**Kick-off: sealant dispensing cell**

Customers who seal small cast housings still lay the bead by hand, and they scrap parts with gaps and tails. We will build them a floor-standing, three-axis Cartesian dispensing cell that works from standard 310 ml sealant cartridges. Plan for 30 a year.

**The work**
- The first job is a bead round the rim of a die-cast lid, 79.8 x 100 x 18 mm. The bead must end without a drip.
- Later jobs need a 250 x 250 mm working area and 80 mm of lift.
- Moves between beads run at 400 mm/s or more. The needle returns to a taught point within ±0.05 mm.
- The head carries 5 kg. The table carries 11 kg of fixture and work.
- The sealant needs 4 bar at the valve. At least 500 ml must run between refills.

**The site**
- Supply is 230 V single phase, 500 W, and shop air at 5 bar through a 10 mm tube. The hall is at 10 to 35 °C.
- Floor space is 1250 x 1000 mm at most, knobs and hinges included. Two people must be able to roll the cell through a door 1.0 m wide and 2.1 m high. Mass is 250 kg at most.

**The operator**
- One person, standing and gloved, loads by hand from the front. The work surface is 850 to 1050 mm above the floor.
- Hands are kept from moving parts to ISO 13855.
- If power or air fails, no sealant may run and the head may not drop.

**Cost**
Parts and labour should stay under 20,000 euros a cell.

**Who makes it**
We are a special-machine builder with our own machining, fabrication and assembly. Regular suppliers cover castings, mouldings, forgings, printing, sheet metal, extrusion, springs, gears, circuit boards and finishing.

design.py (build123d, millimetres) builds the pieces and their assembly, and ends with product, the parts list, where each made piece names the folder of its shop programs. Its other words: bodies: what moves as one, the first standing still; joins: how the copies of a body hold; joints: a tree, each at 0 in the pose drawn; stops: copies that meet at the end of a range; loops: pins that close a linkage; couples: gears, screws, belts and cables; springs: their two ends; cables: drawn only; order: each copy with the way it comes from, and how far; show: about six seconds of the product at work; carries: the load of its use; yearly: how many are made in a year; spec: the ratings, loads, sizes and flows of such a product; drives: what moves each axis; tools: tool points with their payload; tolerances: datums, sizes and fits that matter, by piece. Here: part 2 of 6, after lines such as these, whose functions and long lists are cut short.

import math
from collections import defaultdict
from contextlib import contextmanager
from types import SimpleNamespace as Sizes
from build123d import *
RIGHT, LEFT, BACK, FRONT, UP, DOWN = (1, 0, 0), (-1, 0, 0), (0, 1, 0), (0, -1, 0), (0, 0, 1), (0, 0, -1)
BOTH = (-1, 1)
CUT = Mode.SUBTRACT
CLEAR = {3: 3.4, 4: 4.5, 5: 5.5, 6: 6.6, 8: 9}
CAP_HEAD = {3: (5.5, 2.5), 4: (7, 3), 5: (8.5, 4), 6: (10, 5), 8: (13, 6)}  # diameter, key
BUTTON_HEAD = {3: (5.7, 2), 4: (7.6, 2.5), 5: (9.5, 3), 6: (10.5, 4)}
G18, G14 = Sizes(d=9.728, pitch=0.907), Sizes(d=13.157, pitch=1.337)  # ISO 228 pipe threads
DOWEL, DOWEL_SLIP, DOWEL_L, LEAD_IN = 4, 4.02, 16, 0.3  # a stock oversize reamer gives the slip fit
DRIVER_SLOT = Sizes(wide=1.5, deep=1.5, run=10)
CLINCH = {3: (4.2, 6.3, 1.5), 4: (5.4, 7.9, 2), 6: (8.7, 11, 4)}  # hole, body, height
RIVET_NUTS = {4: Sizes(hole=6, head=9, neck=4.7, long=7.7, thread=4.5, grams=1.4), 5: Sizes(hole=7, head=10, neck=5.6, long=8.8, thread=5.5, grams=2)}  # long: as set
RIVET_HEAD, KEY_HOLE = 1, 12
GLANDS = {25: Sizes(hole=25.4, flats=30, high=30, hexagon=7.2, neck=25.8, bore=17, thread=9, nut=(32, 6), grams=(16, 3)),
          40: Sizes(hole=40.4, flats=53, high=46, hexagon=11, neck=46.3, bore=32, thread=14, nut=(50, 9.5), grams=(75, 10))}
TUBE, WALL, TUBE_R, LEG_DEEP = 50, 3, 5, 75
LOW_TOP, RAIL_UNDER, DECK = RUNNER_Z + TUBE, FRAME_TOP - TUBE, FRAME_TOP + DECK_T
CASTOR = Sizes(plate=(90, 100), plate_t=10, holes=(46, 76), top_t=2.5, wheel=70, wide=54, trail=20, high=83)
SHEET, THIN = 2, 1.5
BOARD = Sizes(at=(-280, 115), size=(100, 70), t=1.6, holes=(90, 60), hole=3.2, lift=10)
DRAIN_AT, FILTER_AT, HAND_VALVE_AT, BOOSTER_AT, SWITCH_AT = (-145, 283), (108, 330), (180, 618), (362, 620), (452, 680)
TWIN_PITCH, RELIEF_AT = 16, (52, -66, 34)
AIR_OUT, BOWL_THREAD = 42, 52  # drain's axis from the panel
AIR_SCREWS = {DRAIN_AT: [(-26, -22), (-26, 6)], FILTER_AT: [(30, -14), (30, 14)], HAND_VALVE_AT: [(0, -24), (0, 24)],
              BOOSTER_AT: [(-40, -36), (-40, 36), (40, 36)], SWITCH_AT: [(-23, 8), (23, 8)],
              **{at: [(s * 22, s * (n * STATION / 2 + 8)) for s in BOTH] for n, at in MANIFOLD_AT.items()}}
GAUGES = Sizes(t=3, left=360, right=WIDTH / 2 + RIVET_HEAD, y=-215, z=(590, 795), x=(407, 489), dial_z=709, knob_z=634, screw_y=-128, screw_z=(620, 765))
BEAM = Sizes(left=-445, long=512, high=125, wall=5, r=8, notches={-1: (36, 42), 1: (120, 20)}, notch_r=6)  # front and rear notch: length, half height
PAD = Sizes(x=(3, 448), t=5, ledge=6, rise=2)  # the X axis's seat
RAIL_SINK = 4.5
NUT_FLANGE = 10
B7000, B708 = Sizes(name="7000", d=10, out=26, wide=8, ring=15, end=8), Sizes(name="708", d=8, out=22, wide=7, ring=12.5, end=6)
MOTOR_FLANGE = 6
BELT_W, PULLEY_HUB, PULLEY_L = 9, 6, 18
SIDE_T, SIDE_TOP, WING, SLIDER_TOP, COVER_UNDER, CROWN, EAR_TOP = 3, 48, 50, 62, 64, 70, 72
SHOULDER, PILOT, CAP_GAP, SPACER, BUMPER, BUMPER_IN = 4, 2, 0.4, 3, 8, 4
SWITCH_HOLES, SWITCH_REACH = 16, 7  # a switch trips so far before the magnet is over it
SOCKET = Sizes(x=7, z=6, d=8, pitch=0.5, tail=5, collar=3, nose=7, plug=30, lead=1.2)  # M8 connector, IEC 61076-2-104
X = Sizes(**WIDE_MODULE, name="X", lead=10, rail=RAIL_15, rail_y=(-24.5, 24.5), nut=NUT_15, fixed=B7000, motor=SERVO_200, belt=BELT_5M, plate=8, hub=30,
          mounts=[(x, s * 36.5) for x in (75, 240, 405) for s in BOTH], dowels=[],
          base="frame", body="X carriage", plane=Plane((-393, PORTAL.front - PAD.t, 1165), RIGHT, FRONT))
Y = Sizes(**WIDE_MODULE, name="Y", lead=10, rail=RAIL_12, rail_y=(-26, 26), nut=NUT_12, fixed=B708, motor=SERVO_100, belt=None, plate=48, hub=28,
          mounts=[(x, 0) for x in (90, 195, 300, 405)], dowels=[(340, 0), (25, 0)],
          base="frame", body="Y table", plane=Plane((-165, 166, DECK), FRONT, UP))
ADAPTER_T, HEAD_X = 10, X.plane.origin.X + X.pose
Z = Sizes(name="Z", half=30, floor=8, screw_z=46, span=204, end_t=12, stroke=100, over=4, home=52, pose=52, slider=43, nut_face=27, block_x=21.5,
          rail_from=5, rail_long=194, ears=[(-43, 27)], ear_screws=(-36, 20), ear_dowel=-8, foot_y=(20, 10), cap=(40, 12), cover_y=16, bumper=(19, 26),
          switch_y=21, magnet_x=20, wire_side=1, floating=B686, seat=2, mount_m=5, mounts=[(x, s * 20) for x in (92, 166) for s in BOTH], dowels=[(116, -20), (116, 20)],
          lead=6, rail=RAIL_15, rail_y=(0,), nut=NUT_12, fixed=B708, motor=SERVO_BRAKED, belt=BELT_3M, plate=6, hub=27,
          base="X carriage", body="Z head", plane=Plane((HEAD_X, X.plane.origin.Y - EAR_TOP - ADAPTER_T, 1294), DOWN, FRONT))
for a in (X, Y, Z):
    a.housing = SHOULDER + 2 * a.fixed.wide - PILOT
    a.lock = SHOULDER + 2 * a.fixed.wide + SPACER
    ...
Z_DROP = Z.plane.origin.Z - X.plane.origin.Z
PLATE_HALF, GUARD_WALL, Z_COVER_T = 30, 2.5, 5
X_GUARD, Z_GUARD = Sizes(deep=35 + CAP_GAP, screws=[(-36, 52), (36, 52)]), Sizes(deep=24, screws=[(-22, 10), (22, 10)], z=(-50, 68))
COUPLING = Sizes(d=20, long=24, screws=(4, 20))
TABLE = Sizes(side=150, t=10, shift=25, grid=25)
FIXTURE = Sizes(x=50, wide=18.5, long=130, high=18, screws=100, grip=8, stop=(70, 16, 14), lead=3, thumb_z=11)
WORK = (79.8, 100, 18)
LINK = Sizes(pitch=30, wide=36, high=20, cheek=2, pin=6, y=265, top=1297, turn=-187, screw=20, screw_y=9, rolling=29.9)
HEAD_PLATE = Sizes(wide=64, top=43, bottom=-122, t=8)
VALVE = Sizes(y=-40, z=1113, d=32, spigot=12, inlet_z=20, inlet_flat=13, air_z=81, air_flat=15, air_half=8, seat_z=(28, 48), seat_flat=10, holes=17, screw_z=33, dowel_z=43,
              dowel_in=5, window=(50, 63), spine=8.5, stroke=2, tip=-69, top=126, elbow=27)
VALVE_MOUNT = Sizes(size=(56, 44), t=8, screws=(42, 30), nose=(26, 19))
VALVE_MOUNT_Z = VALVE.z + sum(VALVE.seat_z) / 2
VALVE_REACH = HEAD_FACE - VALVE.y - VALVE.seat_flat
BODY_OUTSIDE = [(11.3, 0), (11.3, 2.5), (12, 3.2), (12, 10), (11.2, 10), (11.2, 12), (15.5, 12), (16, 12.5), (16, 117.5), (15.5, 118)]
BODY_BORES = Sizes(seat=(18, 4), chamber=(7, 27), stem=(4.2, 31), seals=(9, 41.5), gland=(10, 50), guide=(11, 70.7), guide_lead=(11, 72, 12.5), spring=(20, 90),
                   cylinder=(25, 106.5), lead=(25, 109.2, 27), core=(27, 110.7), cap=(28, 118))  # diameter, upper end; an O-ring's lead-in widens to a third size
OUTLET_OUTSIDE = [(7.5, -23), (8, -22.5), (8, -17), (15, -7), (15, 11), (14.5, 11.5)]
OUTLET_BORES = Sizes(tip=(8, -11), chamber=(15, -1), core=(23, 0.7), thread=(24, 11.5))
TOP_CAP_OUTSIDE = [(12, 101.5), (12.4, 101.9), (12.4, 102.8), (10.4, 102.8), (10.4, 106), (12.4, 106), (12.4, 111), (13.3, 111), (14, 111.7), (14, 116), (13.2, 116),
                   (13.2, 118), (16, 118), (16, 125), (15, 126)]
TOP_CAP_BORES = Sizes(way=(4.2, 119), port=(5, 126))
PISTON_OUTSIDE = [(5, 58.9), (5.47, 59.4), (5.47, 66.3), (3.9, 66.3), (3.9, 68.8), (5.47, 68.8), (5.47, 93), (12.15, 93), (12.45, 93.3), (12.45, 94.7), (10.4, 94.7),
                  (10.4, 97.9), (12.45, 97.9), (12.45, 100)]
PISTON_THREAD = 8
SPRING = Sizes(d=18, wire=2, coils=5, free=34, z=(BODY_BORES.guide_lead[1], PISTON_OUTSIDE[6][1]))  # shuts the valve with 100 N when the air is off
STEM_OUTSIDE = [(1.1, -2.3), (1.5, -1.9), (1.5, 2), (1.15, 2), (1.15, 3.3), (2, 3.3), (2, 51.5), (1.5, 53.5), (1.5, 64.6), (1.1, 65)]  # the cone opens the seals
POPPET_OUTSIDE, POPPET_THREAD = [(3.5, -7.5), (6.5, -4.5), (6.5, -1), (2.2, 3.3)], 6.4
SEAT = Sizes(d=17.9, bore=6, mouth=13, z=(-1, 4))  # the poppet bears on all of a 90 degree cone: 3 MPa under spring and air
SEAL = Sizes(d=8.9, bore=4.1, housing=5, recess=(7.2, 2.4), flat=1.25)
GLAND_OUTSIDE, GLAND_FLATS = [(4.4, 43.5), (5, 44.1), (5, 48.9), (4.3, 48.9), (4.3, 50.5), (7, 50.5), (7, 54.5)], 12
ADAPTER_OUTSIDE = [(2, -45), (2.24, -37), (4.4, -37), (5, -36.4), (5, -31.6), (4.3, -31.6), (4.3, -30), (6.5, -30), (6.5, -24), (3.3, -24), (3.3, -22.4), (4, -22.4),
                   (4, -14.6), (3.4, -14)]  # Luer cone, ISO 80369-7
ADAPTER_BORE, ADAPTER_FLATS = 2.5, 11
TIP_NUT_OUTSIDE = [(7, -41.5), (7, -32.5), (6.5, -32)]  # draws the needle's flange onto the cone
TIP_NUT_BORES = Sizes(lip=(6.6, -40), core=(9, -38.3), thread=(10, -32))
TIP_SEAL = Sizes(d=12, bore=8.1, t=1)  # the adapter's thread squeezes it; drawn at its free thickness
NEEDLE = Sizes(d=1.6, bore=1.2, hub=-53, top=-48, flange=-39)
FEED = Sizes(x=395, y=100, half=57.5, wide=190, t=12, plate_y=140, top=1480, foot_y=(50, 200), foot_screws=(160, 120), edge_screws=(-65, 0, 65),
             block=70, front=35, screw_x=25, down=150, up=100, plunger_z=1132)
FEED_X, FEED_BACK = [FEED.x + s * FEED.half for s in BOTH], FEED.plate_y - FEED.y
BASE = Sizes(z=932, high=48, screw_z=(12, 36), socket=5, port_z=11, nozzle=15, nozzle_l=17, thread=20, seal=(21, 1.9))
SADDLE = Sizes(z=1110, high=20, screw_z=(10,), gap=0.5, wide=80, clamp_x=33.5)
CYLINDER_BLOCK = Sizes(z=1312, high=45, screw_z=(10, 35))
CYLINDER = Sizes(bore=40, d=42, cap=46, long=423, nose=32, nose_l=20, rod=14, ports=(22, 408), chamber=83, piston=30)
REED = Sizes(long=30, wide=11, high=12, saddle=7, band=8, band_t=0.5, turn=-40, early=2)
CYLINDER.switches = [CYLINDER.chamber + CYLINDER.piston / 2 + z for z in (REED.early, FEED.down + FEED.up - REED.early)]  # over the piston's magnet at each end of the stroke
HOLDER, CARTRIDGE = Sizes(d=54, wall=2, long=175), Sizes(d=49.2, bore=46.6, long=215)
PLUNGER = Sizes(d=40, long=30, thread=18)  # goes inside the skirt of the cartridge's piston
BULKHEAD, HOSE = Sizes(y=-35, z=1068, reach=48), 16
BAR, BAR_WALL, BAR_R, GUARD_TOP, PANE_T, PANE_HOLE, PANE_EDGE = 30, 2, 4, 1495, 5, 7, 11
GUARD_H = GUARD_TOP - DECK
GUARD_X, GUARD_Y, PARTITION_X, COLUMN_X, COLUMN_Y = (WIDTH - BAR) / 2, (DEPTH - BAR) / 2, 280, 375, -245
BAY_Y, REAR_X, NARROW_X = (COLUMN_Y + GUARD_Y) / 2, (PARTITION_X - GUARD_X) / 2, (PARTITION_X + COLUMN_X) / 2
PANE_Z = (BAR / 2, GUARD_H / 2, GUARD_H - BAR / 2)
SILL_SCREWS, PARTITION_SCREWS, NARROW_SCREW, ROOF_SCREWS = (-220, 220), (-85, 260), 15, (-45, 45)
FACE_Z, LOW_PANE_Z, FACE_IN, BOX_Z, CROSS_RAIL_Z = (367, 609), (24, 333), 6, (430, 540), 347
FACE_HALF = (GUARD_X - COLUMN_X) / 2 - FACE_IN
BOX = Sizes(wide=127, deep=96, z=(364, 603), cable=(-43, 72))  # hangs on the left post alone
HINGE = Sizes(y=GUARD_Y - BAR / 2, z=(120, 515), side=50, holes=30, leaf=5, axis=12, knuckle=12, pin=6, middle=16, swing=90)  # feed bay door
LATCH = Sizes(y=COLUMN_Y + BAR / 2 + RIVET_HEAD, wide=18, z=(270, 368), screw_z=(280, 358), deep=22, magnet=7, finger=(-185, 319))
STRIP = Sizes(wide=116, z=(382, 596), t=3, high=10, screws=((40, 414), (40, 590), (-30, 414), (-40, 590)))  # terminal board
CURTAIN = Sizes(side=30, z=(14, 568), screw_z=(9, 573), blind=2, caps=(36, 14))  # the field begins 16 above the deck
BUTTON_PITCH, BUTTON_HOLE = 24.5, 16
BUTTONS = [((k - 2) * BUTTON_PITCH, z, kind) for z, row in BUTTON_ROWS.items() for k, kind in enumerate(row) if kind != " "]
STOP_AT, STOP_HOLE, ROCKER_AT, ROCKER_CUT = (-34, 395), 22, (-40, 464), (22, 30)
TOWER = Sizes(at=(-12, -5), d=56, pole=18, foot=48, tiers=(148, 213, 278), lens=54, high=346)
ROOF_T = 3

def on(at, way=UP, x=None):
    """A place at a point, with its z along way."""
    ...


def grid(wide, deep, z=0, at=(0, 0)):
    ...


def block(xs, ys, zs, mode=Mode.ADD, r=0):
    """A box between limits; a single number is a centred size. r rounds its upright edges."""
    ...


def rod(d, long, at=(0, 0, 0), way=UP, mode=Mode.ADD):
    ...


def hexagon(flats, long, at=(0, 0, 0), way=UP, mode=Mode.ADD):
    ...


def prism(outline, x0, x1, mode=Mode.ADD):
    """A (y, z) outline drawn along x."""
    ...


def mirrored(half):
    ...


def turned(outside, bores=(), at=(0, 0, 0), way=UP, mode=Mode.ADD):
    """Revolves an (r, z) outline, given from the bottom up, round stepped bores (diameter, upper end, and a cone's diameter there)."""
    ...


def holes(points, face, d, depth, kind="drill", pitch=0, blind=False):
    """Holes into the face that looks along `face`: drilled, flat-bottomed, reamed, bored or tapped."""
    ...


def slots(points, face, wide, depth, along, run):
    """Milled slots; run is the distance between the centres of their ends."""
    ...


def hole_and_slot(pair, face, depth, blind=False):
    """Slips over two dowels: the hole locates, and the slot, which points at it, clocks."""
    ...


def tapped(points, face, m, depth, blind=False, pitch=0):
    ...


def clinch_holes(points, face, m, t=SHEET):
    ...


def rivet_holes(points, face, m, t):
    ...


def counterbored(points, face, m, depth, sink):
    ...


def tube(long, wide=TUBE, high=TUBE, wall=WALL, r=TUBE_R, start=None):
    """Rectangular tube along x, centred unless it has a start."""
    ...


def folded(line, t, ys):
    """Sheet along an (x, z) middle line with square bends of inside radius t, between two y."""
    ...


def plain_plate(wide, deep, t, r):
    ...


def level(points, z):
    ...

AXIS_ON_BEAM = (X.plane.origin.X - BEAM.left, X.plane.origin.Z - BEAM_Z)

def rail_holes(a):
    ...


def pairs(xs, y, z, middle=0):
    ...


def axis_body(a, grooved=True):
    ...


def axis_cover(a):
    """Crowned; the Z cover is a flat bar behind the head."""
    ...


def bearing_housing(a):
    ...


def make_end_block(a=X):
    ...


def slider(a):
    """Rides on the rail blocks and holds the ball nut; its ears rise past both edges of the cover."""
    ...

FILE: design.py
def guard_bosses(points, deep):
    for x, y in points:
        rod(12, deep, (x, y, 0))
    counterbored(level(points, deep + GUARD_WALL), UP, 4, deep + GUARD_WALL, deep + GUARD_WALL - 5)


def make_x_belt_guard():
    """Closes the axis, the beam's left end and the rear notch beside the belt. x is down, y is out from the beam."""
    rear, top = -PAD.t - LEG_DEEP - 1, X_GUARD.deep + GUARD_WALL
    with BuildPart() as guard:
        block(2 * X.half, (1 - PAD.t, CROWN), (0, top))
        fillet(guard.edges().filter_by(Axis.Z).group_by(Axis.Y)[-1], 10)
        block(2 * (X.half - GUARD_WALL) - 2, (-15, CROWN - GUARD_WALL), (0, X_GUARD.deep), CUT, r=7)
        block((AXIS_ON_BEAM[1] - BEAM.high / 2, AXIS_ON_BEAM[1] + BEAM.high / 2), (rear - GUARD_WALL, 2 - PAD.t), (X_GUARD.deep, top), r=BEAM.r)
        block(2 * BEAM.notches[1][1] + 8, (rear - GUARD_WALL, rear), (0, top))
        guard_bosses(X_GUARD.screws, X_GUARD.deep)
    return guard.part


def make_z_belt_guard():
    low, high = Z_GUARD.z
    with BuildPart() as guard:
        block(2 * PLATE_HALF, (low, high), (0, Z_GUARD.deep + GUARD_WALL), r=4)
        fillet(guard.edges().group_by(Axis.Z)[-1], 2)
        block(2 * (PLATE_HALF - GUARD_WALL), (low + GUARD_WALL, high - GUARD_WALL), (0, Z_GUARD.deep), CUT, r=2)
        guard_bosses(Z_GUARD.screws, Z_GUARD.deep)
    return guard.part


def ring(d, bore, long):
    with BuildPart() as part:
        turned([(d / 2, 0), (d / 2, long)], [(bore, long)])
    return part.part


def spacer_sizes(bearing):
    return bearing.ring - 1, bearing.d + 0.1, SPACER


def make_large_spacer():
    return ring(*spacer_sizes(B7000))


def make_small_spacer():
    return ring(*spacer_sizes(B708))


def make_x_body():
    return axis_body(X)


def make_y_body():
    return axis_body(Y)


def make_z_body():
    return axis_body(Z)


def make_x_bearing_housing():
    return bearing_housing(X)


def make_y_bearing_housing():
    return bearing_housing(Y)


def make_z_bearing_housing():
    return bearing_housing(Z)


def make_x_slider():
    return slider(X)


def make_y_slider():
    return slider(Y)


def make_z_slider():
    return slider(Z)


def make_x_cover():
    return axis_cover(X)


def make_y_cover():
    return axis_cover(Y)


def make_z_cover():
    return axis_cover(Z)


def make_z_end_block():
    return make_end_block(Z)


def make_z_adapter():
    """Lies on the X slider's ears, in that axis's directions."""
    z_axis = lambda points: [(y, Z_DROP - x, 0) for x, y in points]
    with BuildPart() as adapter:
        block(2 * X.slider, 2 * X.half + 4, (0, ADAPTER_T), r=3)
        holes(pairs(X.ear_screws, X.ear_y, 0), DOWN, CLEAR[5], ADAPTER_T)
        counterbored(z_axis(Z.mounts), DOWN, 5, ADAPTER_T, 5.5)
        for pair in (pairs([X.ear_dowel], X.ear_y, 0), z_axis(Z.dowels)):
            hole_and_slot(pair, DOWN, ADAPTER_T)
    return adapter.part


MOUNT_DROP = Z.plane.origin.Z - Z.pose - VALVE_MOUNT_Z
MOUNT_DOWELS = [(s * VALVE_MOUNT.screws[0] / 2, 0) for s in BOTH]


def on_nose(z, out=VALVE_REACH):
    """Two points on the valve mount, at a height on the valve."""
    return [(s * VALVE.holes / 2, VALVE.z + z - VALVE_MOUNT_Z, out) for s in BOTH]


def on_table(xs, z):
    """Points on the table, over the Y slider's ears."""
    return [(y, -x - TABLE.shift, z) for x, y, _ in pairs(xs, Y.ear_y, z)]


def make_head_plate():
    """Lies on the Z slider's ears; x points down."""
    with BuildPart() as plate:
        block((-HEAD_PLATE.top, -HEAD_PLATE.bottom), HEAD_PLATE.wide, (0, HEAD_PLATE.t), r=3)
        holes(pairs(Z.ear_screws, Z.ear_y, HEAD_PLATE.t), UP, CLEAR[5], HEAD_PLATE.t)
        hole_and_slot(pairs([Z.ear_dowel], Z.ear_y, HEAD_PLATE.t), UP, HEAD_PLATE.t)
        holes(pairs([MOUNT_DROP], VALVE_MOUNT.screws[0] / 2, HEAD_PLATE.t), UP, DOWEL, HEAD_PLATE.t, "ream")
        tapped(grid(*VALVE_MOUNT.screws[::-1], HEAD_PLATE.t, (MOUNT_DROP, 0)), UP, 4, HEAD_PLATE.t)
    return plate.part


def make_valve_mount():
    with BuildPart() as mount:
        block(*VALVE_MOUNT.size, (0, VALVE_MOUNT.t), r=3)
        block(*VALVE_MOUNT.nose, (0, VALVE_REACH), r=2)
        holes(grid(*VALVE_MOUNT.screws, VALVE_MOUNT.t), UP, CLEAR[4], VALVE_MOUNT.t)
        tapped(on_nose(VALVE.screw_z), UP, 4, 12, blind=True)
        holes(on_nose(VALVE.dowel_z), UP, DOWEL, DOWEL_L - VALVE.dowel_in, "ream", blind=True)
        hole_and_slot(level(MOUNT_DOWELS, 0), DOWN, VALVE_MOUNT.t)
    return mount.part


def make_table():
    with BuildPart() as table:
        block(TABLE.side, TABLE.side, (0, TABLE.t), r=4)
        counterbored(on_table(Y.ear_screws, TABLE.t), UP, 5, TABLE.t, 6)
        hole_and_slot(on_table([Y.ear_dowel], TABLE.t), UP, TABLE.t)
        tapped([(i * TABLE.grid, j * TABLE.grid, TABLE.t) for i in range(-2, 3) for j in range(-2, 3)], UP, 5, TABLE.t)
    return table.part


def make_fixture_rail(lead=FIXTURE.lead):
    with BuildPart() as rail:
        block(FIXTURE.long, FIXTURE.wide, (0, FIXTURE.high))
        if lead:  # guides the work in
            chamfer(rail.edges().filter_by(Axis.X).group_by(Axis.Z)[-1], lead)
        counterbored([(s * FIXTURE.screws / 2, 0, FIXTURE.high) for s in BOTH], UP, 5, FIXTURE.high, FIXTURE.high - FIXTURE.grip)
        tapped([(0, -FIXTURE.wide / 2, FIXTURE.thumb_z)], FRONT, 5, FIXTURE.wide)
    return rail.part


def make_fixture_stop(lead=FIXTURE.lead):
    long, wide, high = FIXTURE.stop
    with BuildPart() as stop:
        block(long, wide, (0, high))
        if lead:
            chamfer(stop.edges().filter_by(Axis.X).group_by(Axis.Z)[-1].sort_by(Axis.Y)[-1], lead)
        counterbored([(s * TABLE.grid, 0, high) for s in BOTH], UP, 5, high, high - FIXTURE.grip)
    return stop.part


# ---------------------------------------------------------------- dispensing valve

def make_valve_body():
    r = VALVE.d / 2
    with BuildPart() as body:
        turned(BODY_OUTSIDE, vars(BODY_BORES).values())
        block(VALVE.d, (-r, VALVE.spine), VALVE.window, CUT)
        for s in BOTH:
            block(VALVE.d, (s * VALVE.seat_flat, s * r), VALVE.seat_z, CUT)
        block((VALVE.inlet_flat, r), VALVE.d, (VALVE.spigot, VALVE.seat_z[0]), CUT)
        block((-r, -VALVE.air_flat), VALVE.d, (VALVE.air_z - VALVE.air_half, VALVE.air_z + VALVE.air_half), CUT)
        holes([(s * VALVE.holes / 2, VALVE.seat_flat, VALVE.screw_z) for s in BOTH], BACK, CLEAR[4], 2 * VALVE.seat_flat)
        hole_and_slot([(s * VALVE.holes / 2, VALVE.seat_flat, VALVE.dowel_z) for s in BOTH], BACK, VALVE.dowel_in + 0.5, blind=True)
        tapped([(VALVE.inlet_flat, 0, VALVE.inlet_z)], RIGHT, G18.d, 9, blind=True, pitch=G18.pitch)
        tapped([(-VALVE.air_flat, 0, VALVE.air_z)], LEFT, 5, 6)
    return body.part


def make_outlet_cap():
    with BuildPart() as cap:
        turned(OUTLET_OUTSIDE, vars(OUTLET_BORES).values())
    return cap.part


def make_valve_end_cap():
    with BuildPart() as cap:
        turned(TOP_CAP_OUTSIDE, vars(TOP_CAP_BORES).values())
    return cap.part


def make_valve_piston():
    with BuildPart() as piston:
        turned(PISTON_OUTSIDE)
        tapped([(0, 0, PISTON_OUTSIDE[0][1])], DOWN, 3, PISTON_THREAD, blind=True)
        slots([(0, 0, PISTON_OUTSIDE[-1][1])], UP, DRIVER_SLOT.wide, DRIVER_SLOT.deep, RIGHT, DRIVER_SLOT.run)
    return piston.part


def make_valve_stem():
    with BuildPart() as stem:
        turned(STEM_OUTSIDE)
    return stem.part


def make_valve_poppet():
    with BuildPart() as poppet:  # the pin's head is screwed on its stem
        turned(POPPET_OUTSIDE)
        tapped([(0, 0, POPPET_OUTSIDE[-1][1])], UP, 3, POPPET_THREAD, blind=True)
        slots([(0, 0, POPPET_OUTSIDE[0][1])], DOWN, DRIVER_SLOT.wide, DRIVER_SLOT.deep, RIGHT, DRIVER_SLOT.run)
    return poppet.part


SEAT_OUTSIDE, SEAT_CONE = [(SEAT.d / 2, z) for z in SEAT.z], SEAT.z[0] + (SEAT.mouth - SEAT.bore) / 2


def make_valve_seat():
    with BuildPart() as seat:
        turned(SEAT_OUTSIDE, [(SEAT.mouth, SEAT_CONE, SEAT.bore), (SEAT.bore, SEAT.z[1])])
    return seat.part


def make_valve_spring():
    return ring(SPRING.d, SPRING.d - 2 * SPRING.wire, SPRING.z[1] - SPRING.z[0])


def make_seal_housing():
    with BuildPart() as housing:
        turned([(SEAL.d / 2, 0), (SEAL.d / 2, SEAL.housing)], [(SEAL.bore, SEAL.housing - SEAL.recess[1]), (SEAL.recess[0], SEAL.housing)])
    return housing.part


def make_stem_seal():
    return ring(SEAL.d, SEAL.bore, SEAL.flat)


def make_tip_seal():
    return ring(TIP_SEAL.d, TIP_SEAL.bore, TIP_SEAL.t)


def make_gland_nut():
    with BuildPart() as gland:
        turned(GLAND_OUTSIDE, [(BODY_BORES.stem[0], GLAND_OUTSIDE[-1][1])])
        for s in BOTH:
            block((s * GLAND_FLATS / 2, s * GLAND_FLATS), GLAND_FLATS, (GLAND_OUTSIDE[-2][1], GLAND_OUTSIDE[-1][1]), CUT)
    return gland.part


def make_tip_adapter():
    with BuildPart() as adapter:
        turned(ADAPTER_OUTSIDE, [(ADAPTER_BORE, ADAPTER_OUTSIDE[-1][1])])
        for s in BOTH:
            block((s * ADAPTER_FLATS / 2, s * ADAPTER_FLATS), ADAPTER_FLATS, (ADAPTER_OUTSIDE[7][1], ADAPTER_OUTSIDE[8][1]), CUT)
    return adapter.part


def make_tip_nut():
    with BuildPart() as nut:  # knurled outside
        turned(TIP_NUT_OUTSIDE, vars(TIP_NUT_BORES).values())
    return nut.part


# ---------------------------------------------------------------- cartridge feeds

def make_feed_foot():
    """The back plate stands on y = 0."""
    front, rear = (y - FEED.plate_y - FEED.t / 2 for y in FEED.foot_y)
    with BuildPart() as foot:
        block(FEED.wide, (front, rear), (0, FEED.t), r=5)
        holes(grid(*FEED.foot_screws, at=(0, (front + rear) / 2)), DOWN, CLEAR[6], FEED.t)
        counterbored([(x, 0, 0) for x in FEED.edge_screws], DOWN, 6, FEED.t, 7)
    return foot.part


def make_feed_back_plate():
    foot = DECK + FEED.t
    with BuildPart() as plate:
        block(FEED.wide, (0, FEED.top - foot), (-FEED.t, 0), r=2)
        holes([(i * FEED.half + j * FEED.screw_x, part.z + z - foot, 0) for part in (BASE, SADDLE, CYLINDER_BLOCK) for z in part.screw_z for i in BOTH for j in BOTH],
              UP, CLEAR[6], FEED.t)
        tapped([(x, 0, -FEED.t / 2) for x in FEED.edge_screws], FRONT, 6, 13, blind=True)
    return plate.part


def feed_block(part, front=-FEED.front, wide=FEED.block):
    """A block about the feed's axis, screwed to the back plate from behind."""
    block(wide, (front, FEED_BACK), (0, part.high), r=2 if front < 0 else 0)
    tapped([(s * FEED.screw_x, FEED_BACK, z) for s in BOTH for z in part.screw_z], BACK, 6, 15, blind=True)


def make_cylinder_block():
    top = [(0, 0, CYLINDER_BLOCK.high)]
    with BuildPart() as part:
        feed_block(CYLINDER_BLOCK)
        tapped(top, UP, CYLINDER.nose, CYLINDER.nose_l + 4, blind=True, pitch=2)
        holes(top, UP, CYLINDER.rod + 2, CYLINDER_BLOCK.high)
    return part.part


def make_cartridge_base():
    floor = [(0, 0, BASE.high - BASE.socket)]
    with BuildPart() as base:
        feed_block(BASE)
        holes([(0, 0, BASE.high)], UP, HOLDER.d + 0.5, BASE.socket, "flat", blind=True)
        holes(floor, UP, *BASE.seal, "flat", blind=True)
        tapped(floor, UP, BASE.nozzle, BASE.thread, blind=True, pitch=1.5)  # cartridge nozzle M15 x 1.5
        holes(floor, UP, 8, BASE.high - BASE.socket - BASE.port_z + 4, blind=True)
        tapped([(0, -FEED.front, BASE.port_z)], FRONT, G14.d, 12, blind=True, pitch=G14.pitch)
        holes([(0, -FEED.front, BASE.port_z)], FRONT, 6, FEED.front, blind=True)
    return base.part


def make_holder_saddle():
    with BuildPart() as saddle:
        feed_block(SADDLE, SADDLE.gap, SADDLE.wide)
        rod(HOLDER.d, SADDLE.high, mode=CUT)
        tapped([(s * SADDLE.clamp_x, SADDLE.gap, SADDLE.high / 2) for s in BOTH], FRONT, 5, 10, blind=True)
    return saddle.part


def make_holder_clamp():
    with BuildPart() as clamp:
        block(SADDLE.wide, (-FEED.front + 3, -SADDLE.gap), (0, SADDLE.high))
        rod(HOLDER.d, SADDLE.high, mode=CUT)
        holes([(s * SADDLE.clamp_x, -FEED.front + 3, SADDLE.high / 2) for s in BOTH], FRONT, CLEAR[5], FEED.front - 3 - SADDLE.gap)
    return clamp.part


def make_cartridge_holder():
    return ring(HOLDER.d, HOLDER.d - 2 * HOLDER.wall, HOLDER.long)


PLUNGER_OUTSIDE = [(PLUNGER.d / 2 - 1.5, 0), (PLUNGER.d / 2, 3), (PLUNGER.d / 2, PLUNGER.long - 1), (PLUNGER.d / 2 - 1, PLUNGER.long)]


def make_plunger():
    with BuildPart() as plunger:
        turned(PLUNGER_OUTSIDE)
        tapped([(0, 0, PLUNGER.long)], UP, CYLINDER.rod, PLUNGER.thread, blind=True, pitch=1.5)
    return plunger.part


# ---------------------------------------------------------------- guard and control column

def guard_post(*patterns):
    """Stands on z = 0. Each pattern: the face, the thread, the heights and a shift along x."""
    with BuildPart() as post:
        block(BAR, BAR, (0, GUARD_H - SHEET), r=BAR_R)
        block(BAR - 2 * BAR_WALL, BAR - 2 * BAR_WALL, (0, GUARD_H), CUT, r=BAR_R - BAR_WALL)
        for face, m, heights, shift in patterns:
            rivet_holes([(face[0] * BAR / 2 + shift, face[1] * BAR / 2, z) for z in heights], face, m, BAR_WALL)
    return post.part


def make_plain_post():
    return guard_post()


def make_side_post():
    return guard_post((RIGHT, 5, PANE_Z, 0))


def make_corner_post():
    return guard_post((RIGHT, 5, PANE_Z, 0), (BACK, 5, PANE_Z, 0))


def make_hinge_post():
    return guard_post((RIGHT, 5, [z + s * HINGE.holes / 2 for z in HINGE.z for s in BOTH], 0), (BACK, 5, PANE_Z, 0))


def make_latch_post():
    return guard_post((RIGHT, 5, PANE_Z, 0), (BACK, 4, LATCH.screw_z, 0))


def make_front_post():
    return guard_post((LEFT, 5, PANE_Z, 0), (RIGHT, 4, CURTAIN.screw_z, 0))


def make_column_left_post():
    return guard_post((FRONT, 5, FACE_Z + LOW_PANE_Z, FACE_IN), (LEFT, 4, CURTAIN.screw_z, 0), (RIGHT, 4, BOX_Z, 0))


def make_column_right_post():
    return guard_post((FRONT, 5, FACE_Z + LOW_PANE_Z, -FACE_IN), (RIGHT, 5, PANE_Z, 0))


def make_post_cap():
    return plain_plate(BAR, BAR, SHEET, BAR_R)


def guard_rail(between, sill=False, pane=(), roof=()):
    """Fits between two posts that stand so far apart. A sill is screwed to the deck through its lower wall."""
    with BuildPart() as rail:
        tube(between - BAR, BAR, BAR, BAR_WALL, BAR_R)
        if sill:
            holes([(x, 0, BAR / 2) for x in SILL_SCREWS], UP, KEY_HOLE, BAR_WALL)
            holes([(x, 0, -BAR / 2) for x in SILL_SCREWS], DOWN, 7.5, BAR_WALL)
        if pane:
            rivet_holes([(x, BAR / 2, 0) for x in pane], BACK, 5, BAR_WALL)
        if roof:
            rivet_holes([(x, 0, BAR / 2) for x in roof], UP, 4, BAR_WALL)
    return rail.part


def make_left_sill():
    return guard_rail(2 * GUARD_Y, sill=True)


def make_left_top_rail():
    return guard_rail(2 * GUARD_Y)


def make_rear_sill():
    return guard_rail(PARTITION_X + GUARD_X, sill=True)


def make_rear_top_rail():
    return guard_rail(PARTITION_X + GUARD_X)


def make_partition_sill():
    return guard_rail(GUARD_Y - COLUMN_Y, sill=True, pane=PARTITION_SCREWS)


def make_partition_top_rail():
    return guard_rail(GUARD_Y - COLUMN_Y, pane=PARTITION_SCREWS)


def make_right_sill():
    return guard_rail(GUARD_Y - COLUMN_Y, sill=True)


def make_right_top_rail():
    return guard_rail(GUARD_Y - COLUMN_Y)


def make_bay_rear_rail():
    return guard_rail(GUARD_X - PARTITION_X)


def make_bay_front_rail():
    return guard_rail(COLUMN_X - PARTITION_X, pane=[-NARROW_SCREW])


def make_column_sill():
    return guard_rail(COLUMN_Y + GUARD_Y)


def make_column_top_rail():
    return guard_rail(COLUMN_Y + GUARD_Y, roof=ROOF_SCREWS)


def make_column_cross_rail():
    return guard_rail(GUARD_X - COLUMN_X)


# Screws of each pane: across it as seen from outside, and above the deck
PANE_SCREWS = {"Left pane": [(s * GUARD_Y, z) for s in BOTH for z in PANE_Z],
               "Rear pane": [(-x, z) for x in (-GUARD_X, PARTITION_X, GUARD_X) for z in PANE_Z],
               "Right pane": [(y, z) for y in (-GUARD_Y, COLUMN_Y) for z in PANE_Z],
               "Partition pane": [(-COLUMN_Y, z) for z in PANE_Z] + [(-BAY_Y - y, z) for y in PARTITION_SCREWS for z in PANE_Z[::2]],
               "Bay pane": [(0, z) for z in PANE_Z] + [(NARROW_X + NARROW_SCREW - PARTITION_X, z) for z in PANE_Z[::2]],
               "Column pane": [(s * FACE_HALF, z) for s in BOTH for z in LOW_PANE_Z]}


def pane(name, left=None):
    xs, zs = zip(*PANE_SCREWS[name])
    block((left or min(xs) - PANE_EDGE, max(xs) + PANE_EDGE), (min(zs) - PANE_EDGE, max(zs) + PANE_EDGE), (0, PANE_T), r=3)
    holes(level(PANE_SCREWS[name], PANE_T), UP, PANE_HOLE, PANE_T)  # wide, so that the pane can grow


def plain_pane(name):
    with BuildPart() as part:
        pane(name)
    return part.part


def make_left_pane():
    return plain_pane("Left pane")


def make_rear_pane():
    return plain_pane("Rear pane")


def make_right_pane():
    return plain_pane("Right pane")


HINGE_SCREWS = {s: [(HINGE.y + s * HINGE.holes / 2, z + j * HINGE.holes / 2) for z in HINGE.z for j in BOTH] for s in BOTH}  # -1: in the door
MAGNET_SCREWS = [(LATCH.y + LATCH.wide / 2, z) for z in LATCH.screw_z]


def make_bay_door():
    with BuildPart() as door:
        block((COLUMN_Y + PANE_EDGE + 3, HINGE.y - 2), (PANE_Z[0] - PANE_EDGE, PANE_Z[2] + PANE_EDGE), (0, PANE_T), r=3)
        holes(level(HINGE_SCREWS[-1], PANE_T), UP, PANE_HOLE, PANE_T)
        holes(level(MAGNET_SCREWS, PANE_T), UP, 5, PANE_T)
        holes([(*LATCH.finger, PANE_T)], UP, 25, PANE_T)
    return door.part


def make_bay_pane():
    return plain_pane("Bay pane")


def make_column_pane():
    return plain_pane("Column pane")


def make_partition_pane():
    with BuildPart() as part:
        pane("Partition pane", left=BAR / 2 + 3 - GUARD_Y)
        holes([(-BULKHEAD.y, BULKHEAD.z - DECK, PANE_T)], UP, 13.5, PANE_T)
    return part.part


BOX_LINE = mirrored([(-(BOX.wide - THIN) / 2, 0), (-(BOX.wide - THIN) / 2, THIN / 2 - BOX.deep)])


def make_control_box():
    """Sides and back; z points out of the open front and y is the height above the deck."""
    with BuildPart() as box:
        folded(BOX_LINE, THIN, BOX.z)
        for s in BOTH:
            holes([(s * BOX.wide / 2, z, 1 - BAR / 2) for z in BOX_Z], (s, 0, 0), 5.5, THIN)
        clinch_holes(level(STRIP.screws, -BOX.deep), DOWN, 3, THIN)
    return box.part


def make_control_box_floor():
    with BuildPart() as floor:
        block(BOX.wide - 2 * THIN, (0, BOX.deep - THIN), (0, THIN), r=2)
        holes([(*BOX.cable, THIN)], UP, GLANDS[25].hole, THIN)
    return floor.part


def make_control_face():
    with BuildPart() as face:
        with BuildSketch():
            with Locations((0, sum(FACE_Z) / 2)):
                RectangleRounded(2 * FACE_HALF + 18, FACE_Z[1] - FACE_Z[0] + 18, 3)
            with Locations(ROCKER_AT):
                Rectangle(*ROCKER_CUT, mode=CUT)
        extrude(amount=SHEET)
        holes([(s * FACE_HALF, z, SHEET) for s in BOTH for z in FACE_Z], UP, 6.5, SHEET)
        holes(level(BUTTONS, SHEET), UP, BUTTON_HOLE + 0.2, SHEET)  # IEC 60947-5-1
        holes([(*STOP_AT, SHEET)], UP, STOP_HOLE + 0.3, SHEET)
    return face.part


ROOF_HOLES = [(s * (GUARD_X - COLUMN_X) / 2, y, ROOF_T) for s in BOTH for y in ROOF_SCREWS]


def make_column_roof():
    with BuildPart() as roof:
        block(GUARD_X - COLUMN_X + BAR, COLUMN_Y + GUARD_Y + BAR, (0, ROOF_T), r=BAR_R)
        holes(ROOF_HOLES, UP, 5.5, ROOF_T)
        holes([(*TOWER.at, ROOF_T)], UP, TOWER.pole + 0.5, ROOF_T)
    return roof.part


# ---------------------------------------------------------------- bought: fasteners and seals

def make_screw(standard, m, long):
    with BuildPart() as screw:
        shank = [(0.38 * m, -long), (m / 2, 0.12 * m - long), (m / 2, 0)]
        if standard == "ISO4762":
            (d, key), high = CAP_HEAD[m], m
            turned(shank + [(d / 2, 0), (d / 2, 0.9 * high), (0.45 * d, high)])
        elif standard == "ISO7380":
            (d, key), high = BUTTON_HEAD[m], 0.55 * m
            turned(shank + [(d / 2, 0), (d / 2, 0.15 * high), (0.45 * d, 0.4 * high), (0.22 * d, high)])
        else:
            key, high = m / 2, 0
            turned(shank)
        hexagon(key, 0.45 * m, (0, 0, high), DOWN, CUT)
    return screw.part


def make_nut(m, flats, high):
    with BuildPart() as nut:
        hexagon(flats, high)
        rod(m, high, mode=CUT)
    return nut.part


def make_clinch_nut(m):
    hole, d, high = CLINCH[m]
    with BuildPart() as nut:
        turned([(hole / 2, -0.9), (hole / 2, 0), (d / 2, 0), (d / 2, high)], [(m, high)])
    return nut.part


def make_rivet_nut(m):
    n = RIVET_NUTS[m]
    with BuildPart() as nut:  # without the collar that setting folds behind the wall
        turned([(n.hole / 2, -n.long), (n.hole / 2, 0), (n.head / 2, 0), (n.head / 2, RIVET_HEAD)], [(m, n.thread - n.long), (n.neck, RIVET_HEAD)])
    return nut.part


def make_weld_stud():
    with BuildPart() as stud:
        turned([(2.75, 0), (2.75, 1), (2, 1), (2, 9)])
    return stud.part


def make_pin(d, long):
    with BuildPart() as pin:
        turned([(d / 2 - 0.4, 0), (d / 2, 0.4), (d / 2, long - 0.4), (d / 2 - 0.4, long)])
    return pin.part


def make_thumb_screw(long):
    with BuildPart() as screw:
        turned([(2, -long), (2.5, 0.5 - long), (2.5, 0), (4, 0), (4, 6), (8, 6), (8, 10), (7.5, 10.5)])
    return screw.part


def make_ring_nut(name):
    m, d, high, _ = RING_NUTS[name]
    return ring(d, m, high)


def make_standoff():
    with BuildPart() as standoff:
        hexagon(5.5, BOARD.lift)
        rod(3, 6, way=DOWN)
        rod(3, 7, (0, 0, BOARD.lift), DOWN, CUT)
    return standoff.part


def make_o_ring(bore, cord):
    with BuildPart() as seal:
        Torus((bore + cord) / 2, cord / 2)
    return seal.part

def make_bushing(d, wall):
    r = d / 2
    with BuildPart() as bushing:
        turned([(r - 0.5, -wall - 0.8), (r + 0.8, -wall), (r, -wall), (r, 0), (r + 2.5, 0), (r + 2, 2)], [(d - 5, 2)])
    return bushing.part


def make_cable_gland(m):
    g = GLANDS[m]
    with BuildPart() as part:  # the seal's holes are drawn as one bore
        turned([(m / 2, -g.thread), (m / 2, 0), (g.neck / 2, 0), (g.neck / 2, g.high - 3), (g.bore / 2 + 2, g.high)])
        hexagon(g.flats, g.hexagon)
        hexagon(g.flats, g.hexagon, (0, 0, g.high / 2))
        rod(g.bore, g.high + g.thread, (0, 0, -g.thread), mode=CUT)
    return part.part


# ---------------------------------------------------------------- bought: feet and castors

def make_levelling_foot():
    with BuildPart() as foot:
        turned([(31, 0), (31, 4), (27, 9), (13, 19), (8, 21), (8, 124), (7, 125)])
        hexagon(22, 12, (0, 0, 22))
    return foot.part


def make_castor_fork():
    axle = (CASTOR.trail, -7, CASTOR.wheel / 2 - CASTOR.high)
    with BuildPart() as fork:
        block(CASTOR.holes[0] + 20, CASTOR.holes[1] + 20, (-CASTOR.top_t, 0), r=8)
        rod(44, 10, way=DOWN)
        block((-12, 24), 14, (axle[2], -10))
        rod(CASTOR.wheel - 8, 14, axle, BACK)
        holes(grid(*CASTOR.holes), UP, CLEAR[8], CASTOR.top_t)
        rod(10, 14, axle, BACK, CUT)
    return fork.part


def make_castor_wheels():
    r, w = CASTOR.wheel / 2, CASTOR.wide / 2
    half = [(9, -w), (10, 3 - w), (r - 10, 3 - w), (r - 8, -w), (r - 3, -w), (r, 3 - w), (r, -10), (r - 2, -7.5), (5, -7.5)]
    with BuildPart() as wheels:
        turned(half + [(x, -z) for x, z in reversed(half)], at=(CASTOR.trail, 0, r - CASTOR.high), way=BACK)
    return wheels.part


# ---------------------------------------------------------------- bought: drive parts

def rail_section(rail, play=0):
    w, waist, h = rail.size / 2 + play, 0.42 * rail.size + play, rail.high
    return mirrored([(w, -play), (w, 0.45 * h), (waist, 0.58 * h), (waist, 0.68 * h), (w, 0.8 * h), (w, h + play)])


def make_rail(a):
    with BuildPart() as rail:
        prism(rail_section(a.rail), 0, a.rail_long)
        counterbored([(x, 0, a.rail.high) for x in rail_holes(a)], UP, 3, a.rail.high, RAIL_SINK)
    return rail.part


def make_rail_block(a):
    rail = a.rail
    with BuildPart() as carriage:
        block(rail.steel, rail.wide, (rail.gap, rail.top))
        block(rail.long, rail.wide - 1, (rail.gap, rail.top - 0.6))  # end caps with wipers
        prism(rail_section(rail, 0.04), -rail.long, rail.long, CUT)
        holes(grid(*rail.holes, rail.top), UP, 3, 4)
    return carriage.part


def make_ball_screw(a):
    """z is the axis's own x."""
    r, j, end, far = a.nut.screw / 2, a.fixed.d / 2, a.fixed.end / 2, a.floating
    start, seat = -a.hub - (PULLEY_L - 1 if a.belt else 10), a.span + a.seat
    groove = seat + far.wide
    with BuildPart() as screw:
        turned([(end - 0.5, start), (end - 0.01, start + 0.5), (end - 0.01, 1 - a.hub), (j, 1 - a.hub), (j, -SHOULDER), (r, -SHOULDER), (r, seat - 3), (far.ring / 2, seat - 1),
                (far.ring / 2, seat), (far.d / 2, seat), (far.d / 2, groove), (far.groove / 2, groove), (far.groove / 2, groove + far.clip + 0.1),
                (far.d / 2, groove + far.clip + 0.1), (far.d / 2, groove + 2.5), (far.d / 2 - 0.5, groove + 3)])
        block((end - 0.5, r), 2 * r, (start, -a.hub), CUT)  # flat for the set screw
    return screw.part


def make_ball_nut(a):
    """The flange seats on z = 0."""
    nut = a.nut
    with BuildPart() as part:
        turned([(nut.d / 2 - 0.8, NUT_FLANGE - nut.long), (nut.d / 2 - 0.01, NUT_FLANGE - nut.long + 0.8), (nut.d / 2 - 0.01, 0), (nut.flange / 2, 0),
                (nut.flange / 2, NUT_FLANGE)], [(nut.screw + 0.4, NUT_FLANGE)])
        block(nut.flats, 2 * nut.flange, 4 * nut.long, Mode.INTERSECT)
        with PolarLocations(nut.circle / 2, 4, 45):
            Hole(CLEAR[nut.m] / 2)
    return part.part


def make_inner_ring(bearing):
    return ring(bearing.ring, bearing.d, bearing.wide)


def make_outer_ring(bearing):
    with BuildPart() as outer:
        turned([(bearing.out / 2 - 0.3, 0), (bearing.out / 2, 0.3), (bearing.out / 2, bearing.wide - 0.3), (bearing.out / 2 - 0.3, bearing.wide)],
               [(0.82 * bearing.out, 0.3), (bearing.ring + 0.06, bearing.wide - 0.3), (0.82 * bearing.out, bearing.wide)])
    return outer.part


def make_circlip(bearing):
    with BuildPart() as clip:
        turned([(bearing.d / 2 + 1, 0), (bearing.d / 2 + 1, bearing.clip)], [(bearing.groove, bearing.clip)])
        block((0, bearing.d), 1, (0, bearing.clip), CUT)
    return clip.part


def motor_plugs(motor):
    """Power and encoder sockets."""
    return [(motor.side / 2 + 10, 0, z) for z in (-26, 12 - motor.long)]


def make_motor_stator(a):
    m = a.motor
    corners = grid(*(m.circle / math.sqrt(2),) * 2)
    with BuildPart() as stator:
        block(m.side, m.side, (24 - m.long, 0), r=3)
        block(m.side - 2, m.side - 2, (-m.long, 0), r=5)  # encoder cap
        for x, y, _ in corners:
            block((x - math.copysign(m.m, x), 2 * x), (y - math.copysign(m.m, y), 2 * y), (-m.long, -MOTOR_FLANGE), CUT)
        rod(m.pilot - 0.02, 2.5)
        for x, _, z in motor_plugs(m):
            block((0, x), 14, (z - 8, z + 8))
        holes(corners, UP, CLEAR[m.m], MOTOR_FLANGE)
        rod(m.shaft + 0.06, m.long - 10, (0, 0, 3), DOWN, CUT)
        rod(m.rotor + 0.6, 32.2, (0, 0, -11.9), DOWN, CUT)
    return stator.part


def make_motor_rotor(a):
    m = a.motor
    r = m.shaft / 2 - 0.01
    with BuildPart() as rotor:
        turned([(r, 14 - m.long), (r, -44), (m.rotor / 2, -44), (m.rotor / 2, -12), (r, -12), (r, m.out - 0.5), (r - 0.5, m.out)])
        block((m.shaft / 2 - 0.5, m.shaft), m.shaft, (6, m.out), CUT)  # flat for the set screw
    return rotor.part


def pitch_radius(belt):
    return belt.teeth * belt.pitch / math.tau


def make_pulley(belt, bore, flanged=True):
    """The motor's pulley has no flanges, so that the belt slides on and off."""
    r = pitch_radius(belt) - belt.inset
    with BuildPart() as pulley:
        with BuildSketch(Plane.XY.offset(PULLEY_HUB)):
            Circle(r)
            with PolarLocations(r - 0.3, belt.teeth):
                Circle(belt.groove, mode=CUT)
        extrude(amount=PULLEY_L - PULLEY_HUB)
        rod(belt.hub, PULLEY_HUB)
        for z in (PULLEY_HUB, PULLEY_L - 1) if flanged else ():
            rod(2 * r + 4.5, 1, (0, 0, z))
        rod(bore, PULLEY_L, mode=CUT)
        rod(3, belt.hub, (0, 0, PULLEY_HUB / 2), RIGHT, CUT)
    return pulley.part


def make_belt(a):
    r = pitch_radius(a.belt)
    with BuildPart() as belt:  # drawn from its back to the roots of its teeth
        with BuildSketch():
            SlotCenterToCenter(a.belt.centres, 2 * (r + a.belt.back))
            SlotCenterToCenter(a.belt.centres, 2 * (r - a.belt.inset), mode=CUT)
        extrude(amount=BELT_W)
    return belt.part


def make_coupling():
    r = COUPLING.d / 2
    with BuildPart() as coupling:
        turned([(r, 0), (r, 9), (r - 2, 9), (r - 2, 15), (r, 15), (r, COUPLING.long)], [(Y.fixed.end, 10.5), (Y.motor.shaft, COUPLING.long)])
        for z in COUPLING.screws:
            rod(3, r, (0, 0, z), RIGHT, CUT)
    return coupling.part


def make_proximity_switch():
    with BuildPart() as switch:
        block(24, 8, (0, 5), r=1)
        holes([(s * SWITCH_HOLES / 2, 0, 5) for s in BOTH], UP, CLEAR[3], 5)
    return switch.part


def make_switch_socket():
    with BuildPart() as socket:
        rod(SOCKET.d, SOCKET.tail + SOCKET.collar + SOCKET.nose, (0, 0, -SOCKET.tail))
        hexagon(10, SOCKET.collar)
    return socket.part


def make_switch_plug():
    """Screwed onto the socket, in its place."""
    low = SOCKET.collar + 1
    with BuildPart() as plug:
        turned([(5, low), (5, low + 8), (4.5, low + 8), (4.5, SOCKET.plug - 8), (3, SOCKET.plug)], [(SOCKET.d, SOCKET.collar + SOCKET.nose), (0, SOCKET.plug)])
    return plug.part


def make_carrier_link(eyes=True, pins=True):
    """Eyes at x = 0, pins one pitch on. An end link has a foot in place of one of them."""
    half, r, middle = LINK.wide / 2, LINK.high / 2, LINK.pitch / 2
    with BuildPart() as link:
        block((middle - 5, middle + 5), (0, half - 2 * LINK.cheek - 0.2), LINK.high)
        block((middle - 2, middle + 2), (0, half), LINK.high)
        block((0, LINK.pitch), (0, half - 2 * LINK.cheek), LINK.high - 4, CUT)
        if eyes:
            rod(LINK.high, LINK.cheek - 0.1, (0, half, 0), FRONT)
            block((0, middle), (half - LINK.cheek + 0.1, half), LINK.high)
            rod(LINK.pin + 0.2, LINK.cheek, (0, half, 0), FRONT, CUT)
        if pins:
            rod(LINK.high, LINK.cheek - 0.1, (LINK.pitch, half - 2 * LINK.cheek, 0), BACK)
            block((middle, LINK.pitch), (half - 2 * LINK.cheek, half - LINK.cheek - 0.1), LINK.high)
            rod(LINK.pin, 2 * LINK.cheek, (LINK.pitch, half, 0), FRONT)
        if not (eyes and pins):
            way = 1 if eyes else -1
            block((middle, middle + way * (LINK.screw + 8)), (0, half), (r - 2, r))
            holes([(middle + way * LINK.screw, LINK.screw_y, r)], UP, CLEAR[4], 2)
        mirror(about=Plane.XZ)
    return link.part


# ---------------------------------------------------------------- bought: fluid and air

def make_needle_hub():
    rim = NEEDLE.flange
    with BuildPart() as hub:
        turned([(1.4, NEEDLE.hub), (2, NEEDLE.hub + 2), (3.2, rim - 1), (3.9, rim - 1), (3.9, rim)], [(NEEDLE.d - 0.03, NEEDLE.top), (NEEDLE.bore, rim)])
        turned([(1.95, rim - 7.5), (2.175, rim)], mode=CUT)
    return hub.part


def make_needle():
    with BuildPart() as needle:
        turned([(NEEDLE.d / 2, VALVE.tip), (NEEDLE.d / 2, NEEDLE.top)], [(NEEDLE.bore, NEEDLE.top)])
    return needle.part


def make_hose_elbow(stud, stud_l, reach, bore):
    """The stud points along -x from the seat at x = 0; the outlet points up."""
    with BuildPart() as elbow:
        rod(stud, stud_l, way=LEFT)
        hexagon(stud + 3.5, 4, way=RIGHT)
        rod(13, reach, way=RIGHT)
        turned([(4, -9), (7, -7), (8, -4), (8, 22), (6.5, 22), (6.5, 34)], at=(reach, 0, 0))
        rod(bore, reach + stud_l, (reach, 0, 0), LEFT, CUT)
        rod(bore + 1, 38, (reach, 0, -4), mode=CUT)
    return elbow.part


def make_hose_nut():
    with BuildPart() as nut:
        hexagon(18, 18)
        rod(14, 40)
        hexagon(17, 12, (0, 0, 28))
        rod(HOSE, 6, (0, 0, 40))
        rod(13, 12, mode=CUT)
        rod(7, 46, mode=CUT)
    return nut.part


def make_push_in_fitting(thread, stud_l, tube_d):
    r = tube_d / 2 + 3
    with BuildPart() as fitting:
        turned([(thread / 2, -stud_l), (thread / 2, 0), (r - 0.2, 0), (r - 0.2, 14), (r - 2, 14), (r - 2, 15.5), (r, 15.5), (r, 17)], [(thread / 2, 5), (tube_d, 17)])
        hexagon(2 * r, 4)
        rod(thread / 2, 4, mode=CUT)
    return fitting.part


def make_twin_fitting():
    with BuildPart() as fitting:
        rod(G14.d, 8, way=DOWN)
        hexagon(17, 4)
        rod(15, 8)
        block(2 * TWIN_PITCH, TWIN_PITCH, (8, 28), r=7)
        rod(7, 22, (0, 0, -8), mode=CUT)
        block(TWIN_PITCH + 7, 7, (10, 14), CUT, r=3)
        holes([(s * TWIN_PITCH / 2, 0, 28) for s in BOTH], UP, 10, 14)
    return fitting.part


def make_tube_plug():
    with BuildPart() as plug:
        turned([(3.5, 0), (4, 0.5), (4, 28), (6, 30), (6, 45)])
    return plug.part


def make_relief_valve():
    with BuildPart() as valve:
        turned([(G18.d / 2, -6), (G18.d / 2, 0), (6, 0), (6, 20), (2, 20), (2, 22), (5, 22), (5, 25)])
        hexagon(14, 6)
        rod(3, 12, (-6, 0, 11), RIGHT, CUT)  # outlets
    return valve.part


def make_push_in_elbow(thread, stud_l, tube_d, needle=0):
    """The tube leaves along x, 10 above the seat. With a needle it is a speed controller."""
    with BuildPart() as elbow:
        rod(thread, stud_l, way=DOWN)
        hexagon(thread + 3, 3)
        rod(tube_d + 7, 14, (0, 0, 3))
        rod(tube_d + 5, 20, (0, 0, 10), RIGHT)
        if needle:
            turned([(2, 17), (2, 12 + needle), (4.5, 12 + needle), (4.5, 17 + needle)])
        rod(tube_d, 20, (0, 0, 10), RIGHT, CUT)
        rod(thread / 2, stud_l + 10, (0, 0, 10), DOWN, CUT)
    return elbow.part


def make_port_plug(cone=0):
    """With a sintered cone it is a silencer."""
    with BuildPart() as plug:
        rod(G18.d, 6, way=DOWN)
        hexagon(12, 3)
        if cone:
            turned([(5, 3), (3.5, 3 + cone)])
    return plug.part


def make_check_valve():
    with BuildPart() as valve:
        turned([(G14.d / 2, -9), (G14.d / 2, 22), (7.5, 22), (7.5, 40)])
        hexagon(17, 22)
        rod(6, 49, (0, 0, -9), mode=CUT)
    return valve.part


def make_fluid_tee():
    """Screws on the bulkhead elbow's stud; its two inlets point down."""
    with BuildPart() as tee:
        hexagon(19, 14, way=RIGHT)
        block((14, 62), 20, 20)
        for x in (28, 52):
            rod(15, 30, (x, 0, 0), DOWN)
            rod(6, 30, (x, 0, 0), DOWN, CUT)
        rod(G14.d, 12, way=RIGHT, mode=CUT)
        rod(8, 56, way=RIGHT, mode=CUT)
    return tee.part


def make_feed_cylinder():
    c, r, cap = CYLINDER, CYLINDER.d / 2, CYLINDER.cap / 2
    top = c.chamber + c.piston + FEED.down + FEED.up
    with BuildPart() as cylinder:
        turned([(c.nose / 2 - 1, -c.nose_l), (c.nose / 2, 1 - c.nose_l), (c.nose / 2, 0), (cap, 0), (cap, 40), (r, 42), (r, c.long - 30), (cap, c.long - 28),
                (cap, c.long - 2), (cap - 2, c.long)], [(c.rod + 0.1, c.chamber), (c.bore, top), (0, c.long)])
        for z in c.ports:
            block((r, cap), c.d, (z - 10, z + 10), CUT)
            rod(G18.d, 8, (r, 0, z), LEFT, CUT)
    return cylinder.part


ROD_END = FEED.plunger_z + PLUNGER.long - PLUNGER.thread + 3
CYLINDER_Z = CYLINDER_BLOCK.z + CYLINDER_BLOCK.high


def make_feed_rod():
    piston = CYLINDER_Z + CYLINDER.chamber + FEED.down - ROD_END
    with BuildPart() as part:
        rod(CYLINDER.rod, piston)
        rod(CYLINDER.bore - 0.1, CYLINDER.piston, (0, 0, piston))
    return part.part


def make_reed_switch():
    r = CYLINDER.d / 2
    with BuildPart() as switch:
        block((r - 1, r + REED.high), REED.wide, REED.long)
        block((r + REED.saddle, r + REED.high), REED.wide, REED.band, CUT)
        rod(CYLINDER.d, 2 * REED.long, (0, 0, -REED.long), mode=CUT)
    return switch.part


def make_switch_band():
    with BuildPart() as band:
        for t, mode in ((REED.band_t, Mode.ADD), (0, CUT)):
            r, corner = CYLINDER.d / 2 + t, Vector(CYLINDER.d / 2 + REED.saddle + t, REED.wide / 2 + t)
            touch = corner.normalized().rotate(Axis.Z, math.degrees(math.acos(r / corner.length))) * r
            with BuildSketch():
                with BuildLine():
                    over = Polyline((touch.X, -touch.Y), (corner.X, -corner.Y), corner, touch)
                    ThreePointArc(over @ 1, (-r, 0), over @ 0)
                make_face()
            extrude(amount=REED.band / 2, both=True, mode=mode)
    return band.part


def make_cartridge():
    r = CARTRIDGE.d / 2
    with BuildPart() as cartridge:  # without its own sealed piston
        turned([(BASE.nozzle / 2, -BASE.nozzle_l), (BASE.nozzle / 2, 0), (r, 0), (r, CARTRIDGE.long)], [(9, 2), (CARTRIDGE.bore, CARTRIDGE.long)])
    return cartridge.part


def make_workpiece():
    with BuildPart() as work:
        block(*WORK[:2], (0, WORK[2]), r=8)
        block(WORK[0] - 12, WORK[1] - 12, (3, WORK[2]), CUT, r=4)
    return work.part


def make_gauge_case(d, stem, stem_l):
    """Stands on z = 0, with its threaded stem or body below."""
    with BuildPart() as case:
        turned([(stem / 2, -stem_l), (stem / 2, 0), (d / 2, 0), (d / 2, 7), (d / 2 - 2, 9)], [(0, 3), (d - 14, 9)])
        rod(5, 4, (0, 0, 3))
        with Locations(Rot(0, 0, 50) * Pos(d / 10, 0, 6)):  # pointer
            Box(0.4 * d, 1.4, 1)
    return case.part


def make_gauge_dial(d):
    with BuildPart() as dial:
        turned([(d / 2 - 7, 3), (d / 2 - 7, 5)], [(5, 5)])
        with Locations((0, 0, 5)), PolarLocations(d / 2 - 10, 11, -45, 270, endpoint=True):
            Box(3.5, 0.8, 0.8, mode=CUT)
    return dial.part


def knob(d, long, at, way):
    with BuildSketch(Plane(on(at, way))) as plan:
        Circle(d / 2)
        with PolarLocations(d / 2 + 1.5, 10):
            Circle(2.5, mode=CUT)
    extrude(plan.sketch, long)


def make_feed_regulator():
    with BuildPart() as regulator:
        block(40, 40, (-42, -GAUGES.t), r=5)
        rod(30, 13, (0, 0, -GAUGES.t))
        knob(29, 26, (0, 0, 10), UP)
        rod(13, 31, (0, 0, -30), BACK)  # push-in outlet; inlet and gauge port are behind
    return regulator.part


def feet(at, high=3):
    """Lugs of an air unit, for its screws into the panel."""
    for x, y in AIR_SCREWS[at]:
        block((min(x, 0) - 6, max(x, 0) + 6), (min(y, 0) - 6, max(y, 0) + 6), (0, high))
    holes(level(AIR_SCREWS[at], high), UP, 5, high)


def make_drain_bracket():
    with BuildPart() as bracket:
        block((-36, 14), (-16, 0), (0, AIR_OUT + 4))
        block((-36, -13), (-28, 12), (AIR_OUT - 8, AIR_OUT + 4), r=4)
        feet(DRAIN_AT)
        holes(level(AIR_SCREWS[DRAIN_AT], AIR_OUT + 4), UP, 9, 12)
        block((-10, 20), 60, (AIR_OUT - 10, AIR_OUT + 10), CUT)
        rod(8, 6, (-10, -8, AIR_OUT - 2), RIGHT)
    return bracket.part


def make_drain_tee():
    with BuildPart() as tee:
        block(20, (-26, 14), (AIR_OUT - 10, AIR_OUT + 10))
        hexagon(17, 24, (0, 14, AIR_OUT), BACK)
        hexagon(17, 20, (10, 0, AIR_OUT), RIGHT)
        rod(G14.d, 10, (0, -26, AIR_OUT), FRONT)
        rod(8, 6, (-10, -8, AIR_OUT - 2), RIGHT, CUT)
        rod(G14.d, 10, (0, 38, AIR_OUT), FRONT, CUT)
        rod(G14.d, 10, (30, 0, AIR_OUT), LEFT, CUT)
    return tee.part
